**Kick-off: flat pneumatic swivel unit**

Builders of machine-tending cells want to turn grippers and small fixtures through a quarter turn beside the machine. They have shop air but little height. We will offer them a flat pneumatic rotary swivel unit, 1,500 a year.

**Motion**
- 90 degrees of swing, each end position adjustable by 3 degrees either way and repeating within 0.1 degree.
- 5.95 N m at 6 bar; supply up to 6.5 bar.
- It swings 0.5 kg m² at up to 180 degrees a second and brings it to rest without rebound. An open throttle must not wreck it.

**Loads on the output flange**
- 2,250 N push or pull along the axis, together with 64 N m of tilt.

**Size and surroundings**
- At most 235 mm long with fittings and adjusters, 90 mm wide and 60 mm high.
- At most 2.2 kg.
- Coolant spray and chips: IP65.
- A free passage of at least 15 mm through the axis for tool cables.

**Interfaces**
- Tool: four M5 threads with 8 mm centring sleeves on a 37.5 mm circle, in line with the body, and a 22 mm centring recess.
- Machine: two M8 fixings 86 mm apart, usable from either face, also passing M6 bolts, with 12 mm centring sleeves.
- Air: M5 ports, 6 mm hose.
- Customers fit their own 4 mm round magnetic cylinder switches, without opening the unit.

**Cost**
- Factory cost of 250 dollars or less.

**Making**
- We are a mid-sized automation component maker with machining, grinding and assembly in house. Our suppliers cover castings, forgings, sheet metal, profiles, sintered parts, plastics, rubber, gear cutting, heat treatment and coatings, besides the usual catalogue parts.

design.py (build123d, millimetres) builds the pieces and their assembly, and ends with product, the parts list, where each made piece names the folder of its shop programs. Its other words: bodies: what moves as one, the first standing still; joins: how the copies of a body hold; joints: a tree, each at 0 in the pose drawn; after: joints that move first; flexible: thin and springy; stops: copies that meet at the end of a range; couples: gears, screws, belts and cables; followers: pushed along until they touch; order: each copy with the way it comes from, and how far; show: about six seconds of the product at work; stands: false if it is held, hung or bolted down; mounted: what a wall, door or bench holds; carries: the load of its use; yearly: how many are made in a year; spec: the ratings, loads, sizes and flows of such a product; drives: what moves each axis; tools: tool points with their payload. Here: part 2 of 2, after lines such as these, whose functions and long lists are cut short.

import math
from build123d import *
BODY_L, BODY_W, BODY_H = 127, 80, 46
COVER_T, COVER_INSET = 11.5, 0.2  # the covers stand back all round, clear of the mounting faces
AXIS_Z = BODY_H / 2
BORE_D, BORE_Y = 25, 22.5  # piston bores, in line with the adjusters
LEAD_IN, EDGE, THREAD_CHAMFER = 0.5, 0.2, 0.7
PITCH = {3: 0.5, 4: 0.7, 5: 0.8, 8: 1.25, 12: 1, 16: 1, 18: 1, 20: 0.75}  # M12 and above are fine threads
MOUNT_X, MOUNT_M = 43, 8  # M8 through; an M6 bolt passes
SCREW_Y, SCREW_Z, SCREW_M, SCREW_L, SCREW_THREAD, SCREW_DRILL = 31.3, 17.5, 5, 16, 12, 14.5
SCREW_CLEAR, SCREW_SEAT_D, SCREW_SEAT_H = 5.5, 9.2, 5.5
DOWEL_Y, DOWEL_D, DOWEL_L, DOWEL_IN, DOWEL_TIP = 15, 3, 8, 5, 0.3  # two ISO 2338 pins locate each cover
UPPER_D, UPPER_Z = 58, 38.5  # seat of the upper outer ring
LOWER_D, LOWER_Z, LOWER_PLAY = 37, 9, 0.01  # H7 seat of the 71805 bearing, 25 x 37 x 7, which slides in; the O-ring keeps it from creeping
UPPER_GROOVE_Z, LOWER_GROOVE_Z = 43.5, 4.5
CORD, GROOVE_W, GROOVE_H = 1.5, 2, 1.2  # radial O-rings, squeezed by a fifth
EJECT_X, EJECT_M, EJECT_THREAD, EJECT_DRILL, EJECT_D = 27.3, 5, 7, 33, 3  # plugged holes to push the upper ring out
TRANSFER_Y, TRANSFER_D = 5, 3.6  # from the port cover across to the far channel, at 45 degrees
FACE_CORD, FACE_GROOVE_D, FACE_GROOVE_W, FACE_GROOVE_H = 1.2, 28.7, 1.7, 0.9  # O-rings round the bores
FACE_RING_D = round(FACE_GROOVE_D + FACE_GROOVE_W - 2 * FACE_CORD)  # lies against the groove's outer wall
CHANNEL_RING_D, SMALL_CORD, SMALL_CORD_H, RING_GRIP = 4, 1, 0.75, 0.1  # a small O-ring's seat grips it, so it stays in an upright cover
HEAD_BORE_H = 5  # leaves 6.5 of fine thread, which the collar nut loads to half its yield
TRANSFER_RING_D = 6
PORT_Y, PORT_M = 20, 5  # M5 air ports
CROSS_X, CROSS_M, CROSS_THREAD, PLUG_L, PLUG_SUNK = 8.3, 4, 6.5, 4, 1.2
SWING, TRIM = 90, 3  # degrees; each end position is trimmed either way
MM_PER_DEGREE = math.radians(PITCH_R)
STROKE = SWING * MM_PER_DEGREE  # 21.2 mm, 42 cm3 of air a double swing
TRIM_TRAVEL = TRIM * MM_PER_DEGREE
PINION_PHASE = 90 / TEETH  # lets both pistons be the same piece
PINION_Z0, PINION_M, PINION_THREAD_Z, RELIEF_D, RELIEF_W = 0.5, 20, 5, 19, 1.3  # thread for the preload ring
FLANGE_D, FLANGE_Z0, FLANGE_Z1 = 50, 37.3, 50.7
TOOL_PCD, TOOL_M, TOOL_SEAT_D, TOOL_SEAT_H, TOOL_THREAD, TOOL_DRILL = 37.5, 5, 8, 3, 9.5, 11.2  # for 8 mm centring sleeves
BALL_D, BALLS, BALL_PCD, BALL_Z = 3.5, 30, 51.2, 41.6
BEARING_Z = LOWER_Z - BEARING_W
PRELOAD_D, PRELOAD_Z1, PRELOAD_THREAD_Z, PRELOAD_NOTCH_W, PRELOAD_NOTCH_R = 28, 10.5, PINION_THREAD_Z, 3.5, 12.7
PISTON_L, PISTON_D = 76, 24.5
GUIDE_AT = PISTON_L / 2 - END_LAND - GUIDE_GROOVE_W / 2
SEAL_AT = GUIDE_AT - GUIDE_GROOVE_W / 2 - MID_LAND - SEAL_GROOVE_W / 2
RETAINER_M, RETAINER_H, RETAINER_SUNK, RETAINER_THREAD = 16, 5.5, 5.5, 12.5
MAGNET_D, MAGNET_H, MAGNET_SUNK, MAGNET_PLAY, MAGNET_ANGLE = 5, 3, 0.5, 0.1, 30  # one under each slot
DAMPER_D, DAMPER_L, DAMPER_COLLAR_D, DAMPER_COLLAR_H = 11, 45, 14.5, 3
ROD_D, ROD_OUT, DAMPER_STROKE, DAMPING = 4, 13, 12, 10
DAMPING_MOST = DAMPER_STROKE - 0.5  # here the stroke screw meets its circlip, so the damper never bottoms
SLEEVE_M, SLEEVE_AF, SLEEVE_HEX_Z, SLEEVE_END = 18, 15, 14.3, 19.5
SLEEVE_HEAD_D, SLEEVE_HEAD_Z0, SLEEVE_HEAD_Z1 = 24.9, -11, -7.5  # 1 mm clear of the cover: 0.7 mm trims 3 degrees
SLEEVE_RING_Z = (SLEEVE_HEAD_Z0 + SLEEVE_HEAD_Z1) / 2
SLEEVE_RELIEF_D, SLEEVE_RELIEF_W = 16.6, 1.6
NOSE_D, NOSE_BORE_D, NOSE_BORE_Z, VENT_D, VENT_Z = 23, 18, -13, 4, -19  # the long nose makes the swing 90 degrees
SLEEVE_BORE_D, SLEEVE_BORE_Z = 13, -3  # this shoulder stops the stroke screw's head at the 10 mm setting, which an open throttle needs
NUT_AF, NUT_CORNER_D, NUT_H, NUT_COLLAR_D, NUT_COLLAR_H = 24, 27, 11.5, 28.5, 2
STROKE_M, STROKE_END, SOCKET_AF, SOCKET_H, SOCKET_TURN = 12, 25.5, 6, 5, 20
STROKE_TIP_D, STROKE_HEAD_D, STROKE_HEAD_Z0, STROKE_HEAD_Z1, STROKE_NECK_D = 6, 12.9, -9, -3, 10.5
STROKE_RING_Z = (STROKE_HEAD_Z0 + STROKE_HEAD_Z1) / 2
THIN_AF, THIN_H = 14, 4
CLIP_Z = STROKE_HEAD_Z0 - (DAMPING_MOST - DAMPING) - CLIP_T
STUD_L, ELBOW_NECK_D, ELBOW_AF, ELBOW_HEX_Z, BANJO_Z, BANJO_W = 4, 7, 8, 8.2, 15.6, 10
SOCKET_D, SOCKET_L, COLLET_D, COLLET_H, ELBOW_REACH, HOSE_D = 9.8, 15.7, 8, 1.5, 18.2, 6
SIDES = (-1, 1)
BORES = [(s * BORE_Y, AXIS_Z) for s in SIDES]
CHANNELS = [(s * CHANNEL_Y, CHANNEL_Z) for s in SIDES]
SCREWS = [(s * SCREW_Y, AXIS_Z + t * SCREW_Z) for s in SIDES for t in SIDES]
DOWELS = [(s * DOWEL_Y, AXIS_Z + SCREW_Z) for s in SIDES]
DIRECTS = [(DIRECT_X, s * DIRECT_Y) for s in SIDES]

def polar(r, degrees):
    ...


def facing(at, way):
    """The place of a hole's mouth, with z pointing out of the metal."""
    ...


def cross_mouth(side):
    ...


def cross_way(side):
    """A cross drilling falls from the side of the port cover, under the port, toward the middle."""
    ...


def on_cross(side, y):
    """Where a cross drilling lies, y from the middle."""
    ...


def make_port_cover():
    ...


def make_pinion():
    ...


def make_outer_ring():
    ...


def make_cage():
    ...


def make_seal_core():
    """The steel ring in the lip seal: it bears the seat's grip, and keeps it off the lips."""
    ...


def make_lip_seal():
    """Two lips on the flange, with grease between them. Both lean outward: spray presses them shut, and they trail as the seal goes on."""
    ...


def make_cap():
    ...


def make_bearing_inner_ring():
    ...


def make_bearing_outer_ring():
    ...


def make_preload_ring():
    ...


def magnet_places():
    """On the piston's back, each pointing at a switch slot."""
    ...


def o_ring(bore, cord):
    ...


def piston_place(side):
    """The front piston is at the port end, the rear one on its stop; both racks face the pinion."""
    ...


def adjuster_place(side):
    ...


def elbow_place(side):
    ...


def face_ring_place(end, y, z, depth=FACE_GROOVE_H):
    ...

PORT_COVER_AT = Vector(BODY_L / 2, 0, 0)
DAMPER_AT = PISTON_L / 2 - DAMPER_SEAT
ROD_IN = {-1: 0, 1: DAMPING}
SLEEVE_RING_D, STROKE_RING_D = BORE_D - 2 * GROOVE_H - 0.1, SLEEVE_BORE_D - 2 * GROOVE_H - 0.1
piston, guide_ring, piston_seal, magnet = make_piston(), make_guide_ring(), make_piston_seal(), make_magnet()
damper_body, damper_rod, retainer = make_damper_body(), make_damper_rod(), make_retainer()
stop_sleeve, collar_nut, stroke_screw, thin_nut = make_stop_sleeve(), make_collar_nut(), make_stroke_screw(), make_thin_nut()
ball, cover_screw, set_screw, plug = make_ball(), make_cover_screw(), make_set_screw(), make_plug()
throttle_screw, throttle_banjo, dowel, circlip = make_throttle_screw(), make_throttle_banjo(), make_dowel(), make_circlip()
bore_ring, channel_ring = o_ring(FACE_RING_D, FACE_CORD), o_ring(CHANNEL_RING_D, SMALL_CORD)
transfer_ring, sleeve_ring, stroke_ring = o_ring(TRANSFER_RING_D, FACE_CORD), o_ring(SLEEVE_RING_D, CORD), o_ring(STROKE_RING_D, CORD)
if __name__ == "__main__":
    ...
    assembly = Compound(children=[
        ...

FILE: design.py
        Location(PORT_COVER_AT) * make_port_cover(),  # Port cover-1
        *[facing((end * (BODY_L / 2 + COVER_T - SCREW_SEAT_H), y, z), (end, 0, 0)) * cover_screw for end in SIDES for y, z in SCREWS],  # Cover screw
        *[facing((end * (BODY_L / 2 - DOWEL_IN), y, z), (end, 0, 0)) * dowel for end in SIDES for y, z in DOWELS],  # Dowel
        *[face_ring_place(end, y, z) * bore_ring for end in SIDES for y, z in BORES],  # Bore O-ring
        *[face_ring_place(end, y, z, SMALL_CORD_H) * channel_ring for end in SIDES for y, z in CHANNELS],  # Channel O-ring
        *[face_ring_place(1, *on_cross(s, TRANSFER_Y)) * transfer_ring for s in SIDES],  # Transfer O-ring
        *[facing(PORT_COVER_AT + cross_mouth(s) + cross_way(s) * PLUG_SUNK, -cross_way(s)) * plug for s in SIDES],  # Plug
        *[facing((x, y, PLUG_SUNK), (0, 0, -1)) * plug for x, y in DIRECTS],  # Plug
        *[facing((s * EJECT_X, 0, EDGE), (0, 0, -1)) * set_screw for s in SIDES],  # Set screw
        *[elbow_place(s) * throttle_screw for s in SIDES],  # Throttle screw
        *[elbow_place(s) * throttle_banjo for s in SIDES],  # Throttle banjo
        Location((0, 0, 0), (0, 0, PINION_PHASE)) * make_pinion(),  # Pinion-1
        Location() * make_cap(),  # Cap-1
        Location() * make_outer_ring(),  # Outer ring-1
        Location() * make_cage(),  # Cage-1
        *[Location((*polar(BALL_PCD / 2, k * 360 / BALLS), BALL_Z)) * ball for k in range(BALLS)],  # Ball
        Location() * make_lip_seal(),  # Lip seal-1
        Location() * make_seal_core(),  # Seal core-1
        Location((0, 0, UPPER_GROOVE_Z)) * o_ring(UPPER_D, CORD),  # Upper O-ring-1
        Location((0, 0, LOWER_GROOVE_Z)) * o_ring(LOWER_D, CORD),  # Lower O-ring-1
        Location((0, 0, BEARING_Z)) * make_bearing_outer_ring(),  # Bearing outer ring-1
        Location((0, 0, BEARING_Z)) * make_bearing_inner_ring(),  # Bearing inner ring-1
        Location() * make_preload_ring(),  # Preload ring-1
        *[piston_place(s) * piston for s in SIDES],  # Piston
        *[piston_place(s) * Location((0, 0, t * GUIDE_AT)) * guide_ring for s in SIDES for t in SIDES],  # Guide ring
        *[piston_place(s) * facing((0, 0, t * SEAL_AT), (0, 0, t)) * piston_seal for s in SIDES for t in SIDES],  # Piston seal
        *[piston_place(s) * facing(at - way * (MAGNET_H + MAGNET_SUNK), way) * magnet for s in SIDES for at, way in magnet_places()],  # Magnet
        *[piston_place(s) * Location((0, 0, DAMPER_AT)) * damper_body for s in SIDES],  # Damper body
        *[piston_place(s) * Location((0, 0, DAMPER_AT - ROD_IN[s])) * damper_rod for s in SIDES],  # Damper rod
        *[piston_place(s) * Location((0, 0, DAMPER_AT + DAMPER_COLLAR_H)) * retainer for s in SIDES],  # Retainer
        *[adjuster_place(s) * stop_sleeve for s in SIDES],  # Stop sleeve
        *[adjuster_place(s) * Location((0, 0, SLEEVE_RING_Z)) * sleeve_ring for s in SIDES],  # Sleeve O-ring
        *[adjuster_place(s) * Location((0, 0, CLIP_Z)) * circlip for s in SIDES],  # Circlip
        *[adjuster_place(s) * collar_nut for s in SIDES],  # Collar nut
        *[adjuster_place(s) * Location((0, 0, 0), (0, 0, -SOCKET_TURN)) * stroke_screw for s in SIDES],  # Stroke screw
        *[adjuster_place(s) * Location((0, 0, STROKE_RING_Z)) * stroke_ring for s in SIDES],  # Screw O-ring
        *[adjuster_place(s) * Location((0, 0, SLEEVE_END), (0, 0, 30)) * thin_nut for s in SIDES],  # Thin nut
    ])


def copies(name, first, last=None):
    return [f"{name}-{k}" for k in range(first, (last or first) + 1)]


def thread(male, size, z0, z1):
    return {"male": male, "d": size, "pitch": PITCH[size], "from": [0, 0, z0], "to": [0, 0, z1]}


def made(folder, material, finish, *threads, **more):
    return {"folder": folder, "material": material, "finish": finish, **({"threads": list(threads)} if threads else {}), **more}


def fkm_ring(bore, cord):
    return {"bought": f"ORING {bore:g}x{cord:g}", "material": "rubber FKM", "finish": "black rubber"}


def piston_steps(k):
    ends = lambda name: [{"put": copies(name, 2 * k - 1), "from": [1, 0, 0], "travel": 20}, {"put": copies(name, 2 * k), "from": [-1, 0, 0], "travel": 20}]
    place = piston_place(SIDES[k - 1])
    return [{"put": [f"Piston-{k}"]},
            *[{"put": copies("Magnet", 2 * k - 1 + i), "from": list((place * facing(at, way)).z_axis.direction), "travel": 8} for i, (at, way) in enumerate(magnet_places())],
            {"put": [f"Damper body-{k}", f"Damper rod-{k}"], "from": [-1, 0, 0], "travel": 55},
            {"put": [f"Retainer-{k}"], "from": [-1, 0, 0], "travel": 30},
            *ends("Piston seal"), *ends("Guide ring")]


def piston_body(k):
    return [f"Piston-{k}", f"Damper body-{k}", f"Retainer-{k}", *(c for n in ("Guide ring", "Piston seal", "Magnet") for c in copies(n, 2 * k - 1, 2 * k))]


def adjuster_joints(k):
    """The sleeve trims the end angle and the screw sets the damper's stroke; each turns once its nut is slackened."""
    end, mid_stroke = ENDS[k - 1], {"front piston": -STROKE / 2}
    collar, thin = [f"Collar nut-{k}", "Stop cover-1"], [f"Thin nut-{k}", f"Stop sleeve-{k}"]
    deeper, back = DAMPING_MOST - DAMPING, SLEEVE_BORE_Z - STROKE_HEAD_Z1

    def screw(name, on, moves, size, travel, held, **more):
        return {"name": f"{end} {name}", "type": "screw", "on": on, "moves": f"{end} {moves}", "at": list(adjuster_place(SIDES[k - 1]).position), "axis": [1, 0, 0],
                "pitch": PITCH[size], "range": [360 * mm / PITCH[size] for mm in travel], "holds_by": held, **more}

    return [screw("end angle", "housing", "sleeve", SLEEVE_M, (-TRIM_TRAVEL, TRIM_TRAVEL), collar, after={**mid_stroke, f"{end} angle lock": -360}),
            screw("angle lock", f"{end} sleeve", "collar nut", SLEEVE_M, (-STROKE_END - LEAD_IN, 0), collar, comes_out=True),
            screw("damping", f"{end} sleeve", "screw", STROKE_M, (-back, deeper), thin, after={**mid_stroke, f"{end} damping lock": -360 * deeper / PITCH[STROKE_M]}),
            screw("damping lock", f"{end} screw", "thin nut", STROKE_M, (SLEEVE_END - STROKE_END - LEAD_IN, 0), thin, comes_out=True)]


ENDS = ("front", "rear")
BACKED_OUT = {f"{end} end angle": -360 * TRIM_TRAVEL / PITCH[SLEEVE_M] for end in ENDS}  # both sleeves: the swing is then 96 degrees
ADJUSTER_BODIES = {"sleeve": ("Stop sleeve", "Sleeve O-ring", "Circlip"), "collar nut": ("Collar nut",), "screw": ("Stroke screw", "Screw O-ring"), "thin nut": ("Thin nut",)}
ALUMINIUM, STEEL, ALLOY, CASE, FKM = "aluminium 6061-T6", "free-cutting steel 11SMnPb30", "alloy steel 42CrMo4", "case-hardening steel 16MnCr5", "rubber FKM"
BLACK = "#242426 blackened steel"
THROTTLE = "one-way flow control elbow M5 with sealing ring, 6 mm push-in, exhaust throttle, 10 bar"
DAMPER = "hydraulic shock absorber 11 x 48, 12 mm stroke, 18 J, throttle holes for up to 3000 kg from 0.03 m/s, spring return against 7 bar"
BEARING = "angular contact ball bearing 71805-B-2RS, 25 x 37 x 7, 40 degrees, static rating 2.9 kN, double-lip FKM seals"
PISTON_NAMES = ("front piston", "rear piston")

# Supply: air at 4 to 6.5 bar from the machine's 5/2 valve, by 6 mm hose; the unit has no electrics.
# Port A (front) feeds the front bore's port end and, across and along, the rear bore's stop end: the flange turns clockwise.
# Port B (rear) feeds the other two chambers and turns it back.
product = {
    "name": "Pneumatic swivel unit, size 25, 90 degrees, hydraulic damping",
    "yearly": 1500,
    "pieces": {
        "Housing": made("housing", "aluminium 6063-T6", "#d2bd9c anodised aluminium"),
        "Stop cover": made("stop_cover", ALUMINIUM, "#2b2a2c anodised aluminium",
                           *[{"male": False, "d": SLEEVE_M, "pitch": PITCH[SLEEVE_M], "from": [-COVER_T, y, z], "to": [-HEAD_BORE_H, y, z]} for y, z in BORES]),
        "Port cover": made("port_cover", ALUMINIUM, "#2b2a2c anodised aluminium"),
        "Pinion": made("pinion", CASE, "#c4c1be ground steel", thread(True, PINION_M, PINION_Z0, PINION_THREAD_Z)),
        "Outer ring": made("outer_ring", "bearing steel 100Cr6", "ground steel"),
        "Cage": made("cage", "PA6-GF30", "black plastic"),
        "Lip seal": made("lip_seal", FKM, "black rubber"),
        "Seal core": made("seal_core", "mild steel S235", "phosphated steel"),
        "Cap": made("cap", FKM, "#3a3838 rubber"),
        "Preload ring": made("preload_ring", STEEL, BLACK, thread(False, PINION_M, PINION_Z0, PRELOAD_THREAD_Z)),
        "Piston": made("piston", ALLOY, "steel", thread(False, RETAINER_M, PISTON_L / 2, PISTON_L / 2 - RETAINER_THREAD)),
        "Guide ring": made("guide_ring", "acetal (POM)", "white plastic", flexible=True),
        "Piston seal": made("piston_seal", FKM, "#2c5a44 rubber"),
        "Retainer": made("retainer", STEEL, "zinc steel", thread(True, RETAINER_M, 0, RETAINER_H)),
        "Stop sleeve": made("stop_sleeve", ALLOY, BLACK, thread(True, SLEEVE_M, SLEEVE_HEAD_Z1 + SLEEVE_RELIEF_W, SLEEVE_HEX_Z),
                            thread(False, STROKE_M, SLEEVE_BORE_Z, SLEEVE_END)),
        "Collar nut": made("collar_nut", STEEL, BLACK, thread(False, SLEEVE_M, 0, NUT_H)),
        "Stroke screw": made("stroke_screw", ALLOY, BLACK, thread(True, STROKE_M, 0, STROKE_END)),
        "Thin nut": made("thin_nut", ALLOY, BLACK, thread(False, STROKE_M, 0, THIN_H)),
        "Cover screw": {"bought": f"ISO4762 M{SCREW_M}x{SCREW_L}", "finish": "stainless steel"},
        "Set screw": {"bought": "set screw ISO 4026 M5 x 5, sealant-coated", "material": "stainless steel", "finish": "stainless steel", "grams": 0.6,
                      "threads": [thread(True, EJECT_M, 0, -EJECT_M)]},
        "Plug": {"bought": "set screw DIN 34827 M4 x 4, six-lobe socket, sealant-coated", "material": "stainless steel", "finish": "stainless steel", "grams": 0.3,
                 "threads": [thread(True, CROSS_M, 0, -PLUG_L)]},
        "Dowel": {"bought": f"ISO2338 {DOWEL_D}x{DOWEL_L}"},
        "Circlip": {"bought": "bore circlip DIN 472 14 x 1, groove 14.6 x 1.1", "material": "spring steel", "finish": "blackened spring steel", "grams": 0.5, "flexible": True},
        "Ball": {"bought": f"BALL {BALL_D}"},
        "Magnet": {"bought": f"MAGNET {MAGNET_D}x{MAGNET_H}", "material": "NdFeB N42", "finish": "nickel"},  # magnetised along its axis; either pole may face out
        "Bearing outer ring": {"bought": BEARING, "material": "bearing steel", "finish": "ground steel", "grams": 15},
        "Bearing inner ring": {"bought": BEARING, "material": "bearing steel", "finish": "ground steel", "grams": 7},
        "Damper body": {"bought": DAMPER, "material": "steel", "finish": "steel", "grams": 26},
        "Damper rod": {"bought": DAMPER, "material": "hardened stainless steel", "finish": "chrome", "grams": 4.5},
        "Throttle screw": {"bought": THROTTLE, "material": "brass", "finish": "nickel", "grams": 7, "threads": [thread(True, PORT_M, 0, -STUD_L)]},
        "Throttle banjo": {"bought": THROTTLE, "material": "brass", "finish": "nickel", "grams": 9},
        "Bore O-ring": fkm_ring(FACE_RING_D, FACE_CORD),
        "Channel O-ring": fkm_ring(CHANNEL_RING_D, SMALL_CORD),
        "Transfer O-ring": fkm_ring(TRANSFER_RING_D, FACE_CORD),
        "Upper O-ring": fkm_ring(UPPER_D, CORD),
        "Lower O-ring": fkm_ring(LOWER_D, CORD),
        "Sleeve O-ring": fkm_ring(SLEEVE_RING_D, CORD),
        "Screw O-ring": fkm_ring(STROKE_RING_D, CORD),
    },
    "bodies": {
        "housing": ["Housing-1"],
        "pinion": ["Pinion-1", "Cap-1", "Preload ring-1", "Bearing inner ring-1"],
        "front piston": piston_body(1),
        "rear piston": piston_body(2),
        "front rod": ["Damper rod-1"],
        "rear rod": ["Damper rod-2"],
        **{f"{end} {body}": [f"{name}-{k}" for name in names] for k, end in enumerate(ENDS, 1) for body, names in ADJUSTER_BODIES.items()},
    },
    "joins": [
        ["Cap-1", "Pinion-1", "snap"], ["Outer ring-1", "Housing-1", "press"], ["Lip seal-1", "Outer ring-1", "press"],
        ["Lip seal-1", "Seal core-1", "overmould"], ["Bearing inner ring-1", "Preload ring-1", "press"],
        ["Preload ring-1", "Pinion-1", "glue"],  # screwed on, and held by thread locker
        *[[dowel, "Housing-1", "press"] for dowel in copies("Dowel", 1, 4)],
        *[[f"Circlip-{k}", f"Stop sleeve-{k}", "snap"] for k in (1, 2)],
        *[[f"Magnet-{k}", f"Piston-{(k + 1) // 2}", "glue"] for k in range(1, 5)],  # epoxy, on the seat's floor and wall
        *[[f"Guide ring-{k}", f"Piston-{(k + 1) // 2}", "snap"] for k in range(1, 5)],
    ],
    "joints": [
        {"name": "swivel", "type": "hinge", "on": "housing", "moves": "pinion", "at": [0, 0, BALL_Z], "axis": [0, 0, 1], "range": [-SWING - TRIM, TRIM],
         "after": BACKED_OUT},
        {"name": "front piston", "type": "slide", "on": "housing", "moves": "front piston", "at": [0, -BORE_Y, AXIS_Z], "axis": [1, 0, 0],
         "range": [-STROKE - TRIM_TRAVEL, TRIM_TRAVEL], "after": BACKED_OUT},
        {"name": "rear piston", "type": "slide", "on": "housing", "moves": "rear piston", "at": [0, BORE_Y, AXIS_Z], "axis": [1, 0, 0],
         "range": [-TRIM_TRAVEL, STROKE + TRIM_TRAVEL], "after": BACKED_OUT},
        {"name": "front damper", "type": "slide", "on": "front piston", "moves": "front rod", "at": [STROKE / 2 - DAMPER_AT, -BORE_Y, AXIS_Z], "axis": [1, 0, 0],
         "range": [0, DAMPER_STROKE]},
        {"name": "rear damper", "type": "slide", "on": "rear piston", "moves": "rear rod", "at": [-STROKE / 2 - DAMPER_AT, BORE_Y, AXIS_Z], "axis": [1, 0, 0],
         "range": [-DAMPING, DAMPER_STROKE - DAMPING]},
        *adjuster_joints(1),
        *adjuster_joints(2),
    ],
    # The stops are given with both sleeves backed out; as drawn, the pistons land at -90 and 0 degrees.
    "stops": [{"joint": "swivel", "at": -SWING - TRIM, "between": ["Piston-1", "Stop sleeve-1"]}, {"joint": "swivel", "at": TRIM, "between": ["Piston-2", "Stop sleeve-2"]},
              *[{"joint": f"{end} damping", "at": 360 * (DAMPING_MOST - DAMPING) / PITCH[STROKE_M], "between": [f"Stroke screw-{k}", f"Circlip-{k}"]} for k, end in enumerate(ENDS, 1)]],
    "couples": [{"follows": "swivel", "drive": "front piston", "ratio": 1 / MM_PER_DEGREE, "between": ["Pinion-1", "Piston-1"]},
                {"follows": "rear piston", "drive": "swivel", "ratio": -MM_PER_DEGREE, "between": ["Piston-2", "Pinion-1"]}],
    "followers": [{"joint": "front damper", "between": ["Damper rod-1", "Stroke screw-1"], "toward": -1},
                  {"joint": "rear damper", "between": ["Damper rod-2", "Stroke screw-2"], "toward": -1}],
    # Of the two pistons' 589 N at 6 bar, 441 N reach the pitch circle, which is 5.95 N m; the peak is at 6.5 bar.
    "drives": [{"joint": "front piston", "by": ["Housing-1", "Piston-1"], "rated": 441, "peak": 478, "speed": round(180 * MM_PER_DEGREE)}],
    "tools": [{"on": "Pinion-1", "at": [0, 0, FLANGE_Z1], "payload_kg": 12.5}],
    # Bores, teeth and the upper bearing are greased as they go in; retainers and cover screws take medium thread locker.
    # The pistons are pushed home against a setting gauge in the bores' port ends, whose keys turn the racks inward and whose plugs are
    # 14.9 (front) and 36.1 long; the pinion then goes in with its timing mark on the index mark. The lower bearing slides into its seat as
    # its ring is screwed on, so the ring's torque goes into the preload alone.
    "order": [
        {"put": ["Housing-1"]},
        {"put": copies("Set screw", 1, 2) + copies("Plug", 3, 4), "from": [0, 0, -1], "travel": 10},
        {"put": copies("Dowel", 1, 2), "from": [-1, 0, 0], "travel": 10},
        {"put": copies("Dowel", 3, 4), "from": [1, 0, 0], "travel": 10},
        {"put": ["Upper O-ring-1"], "from": [0, 0, 1], "travel": 10},
        {"put": ["Lower O-ring-1"], "from": [0, 0, -1], "travel": 10},
        {"put": ["Outer ring-1"], "from": [0, 0, 1], "travel": 12},
        {"group": "ball set", "steps": [{"put": ["Cage-1"]}, {"put": copies("Ball", 1, BALLS), "from": [0, 0, 1], "travel": 5}]},
        {"put": ["@ball set"], "from": [0, 0, 1], "travel": 12},
        *[step for k, name in enumerate(PISTON_NAMES, 1)
          for step in ({"group": name, "steps": piston_steps(k)}, {"put": [f"@{name}"], "from": [-1, 0, 0], "travel": BODY_L})],
        {"put": ["Pinion-1"], "from": [0, 0, 1], "travel": 50},
        {"group": "lower bearing", "steps": [{"put": ["Preload ring-1"]}, {"put": ["Bearing inner ring-1", "Bearing outer ring-1"], "from": [0, 0, 1], "travel": 12}]},
        {"put": ["@lower bearing"], "from": [0, 0, -1], "travel": 15},
        {"group": "upper seal", "steps": [{"put": ["Seal core-1"]}, {"put": ["Lip seal-1"], "from": [0, 0, 1], "travel": 5}]},
        {"put": ["@upper seal"], "from": [0, 0, 1], "travel": 10},  # lips greased, seat dry; a fitting sleeve covers the cap's groove
        {"put": ["Cap-1"], "from": [0, 0, 1], "travel": 8},
        *[{"group": f"screw {k}", "steps": [{"put": [f"Stroke screw-{k}"]}, {"put": [f"Screw O-ring-{k}"], "from": [1, 0, 0], "travel": 20}]} for k in (1, 2)],
        *[{"group": f"adjuster {k}", "steps": [{"put": [f"Stop sleeve-{k}"]}, {"put": [f"Sleeve O-ring-{k}"], "from": [-1, 0, 0], "travel": 32},
                                               {"put": [f"@screw {k}"], "from": [1, 0, 0], "travel": 55},
                                               {"put": [f"Circlip-{k}"], "from": [1, 0, 0], "travel": 20}]} for k in (1, 2)],
        {"group": "stop end", "steps": [{"put": ["Stop cover-1"]},
                                        *[{"put": [f"@adjuster {k}"], "from": [1, 0, 0], "travel": 40} for k in (1, 2)],
                                        {"put": copies("Collar nut", 1, 2), "from": [-1, 0, 0], "travel": 30},
                                        {"put": copies("Thin nut", 1, 2), "from": [-1, 0, 0], "travel": 10},
                                        {"put": copies("Bore O-ring", 1, 2) + copies("Channel O-ring", 1, 2), "from": [1, 0, 0], "travel": 20}]},
        {"put": ["@stop end"], "from": [-1, 0, 0], "travel": 25},
        {"put": copies("Cover screw", 1, 4), "from": [-1, 0, 0], "travel": 25},
        {"group": "port end", "steps": [{"put": ["Port cover-1"]},
                                        *[{"put": [f"Plug-{k}"], "from": list(-cross_way(s)), "travel": 8} for k, s in enumerate(SIDES, 1)],
                                        {"put": copies("Bore O-ring", 3, 4) + copies("Channel O-ring", 3, 4) + copies("Transfer O-ring", 1, 2), "from": [-1, 0, 0], "travel": 5}]},
        {"put": ["@port end"], "from": [1, 0, 0], "travel": 10},
        {"put": copies("Cover screw", 5, 8), "from": [1, 0, 0], "travel": 25},
        *[{"put": [f"Throttle screw-{k}", f"Throttle banjo-{k}"], "from": [1, 0, 0], "travel": 10} for k in (1, 2)],
    ],
    "show": [{"move": {"front piston": to}, "seconds": 1.5} for to in (-STROKE, 0, -STROKE, 0)],
    "carries": [{"on": ["Pinion-1"], "newtons": 2250}],
    "stands": False,
    "mounted": ["Housing-1"],
    "spec": {
        "size": [None, BODY_W, 51],
        "grams": 1742,
        "ip": 65,
        "mates": [["Housing-1", f"M{MOUNT_M}"], ["Pinion-1", f"PCD {TOOL_PCD}"], ["Port cover-1", f"M{PORT_M}"]],
        "work": [{"drive": "front piston", "by": "fluid", "out": "swivel", "travel": SWING + 2 * TRIM, "newtons": 5950, "rated": 589}],
        "loads": [{"in": "Housing-1", "bar": 6.5}, {"joint": "swivel", "newton_metres": 6.45},
                  {"on": "Stroke screw-2", "newtons": 1500, "way": [-1, 0, 0]},  # a damper at work
                  *[{"on": "Pinion-1", "newtons": 2250, "way": [0, 0, s], "at": [28.4, 0, FLANGE_Z1]} for s in SIDES]],  # push and pull, with 64 N m of tilt
        "flows": [{"of": "air", "bar": 6, "in": list((elbow_place(s) * Location((ELBOW_REACH - 2, 0, BANJO_Z))).position),
                   "out": [-BODY_L / 2 + 8, -s * BORE_Y, AXIS_Z + VENT_D * 1.5], "bore": 2} for s in SIDES],
    },
}
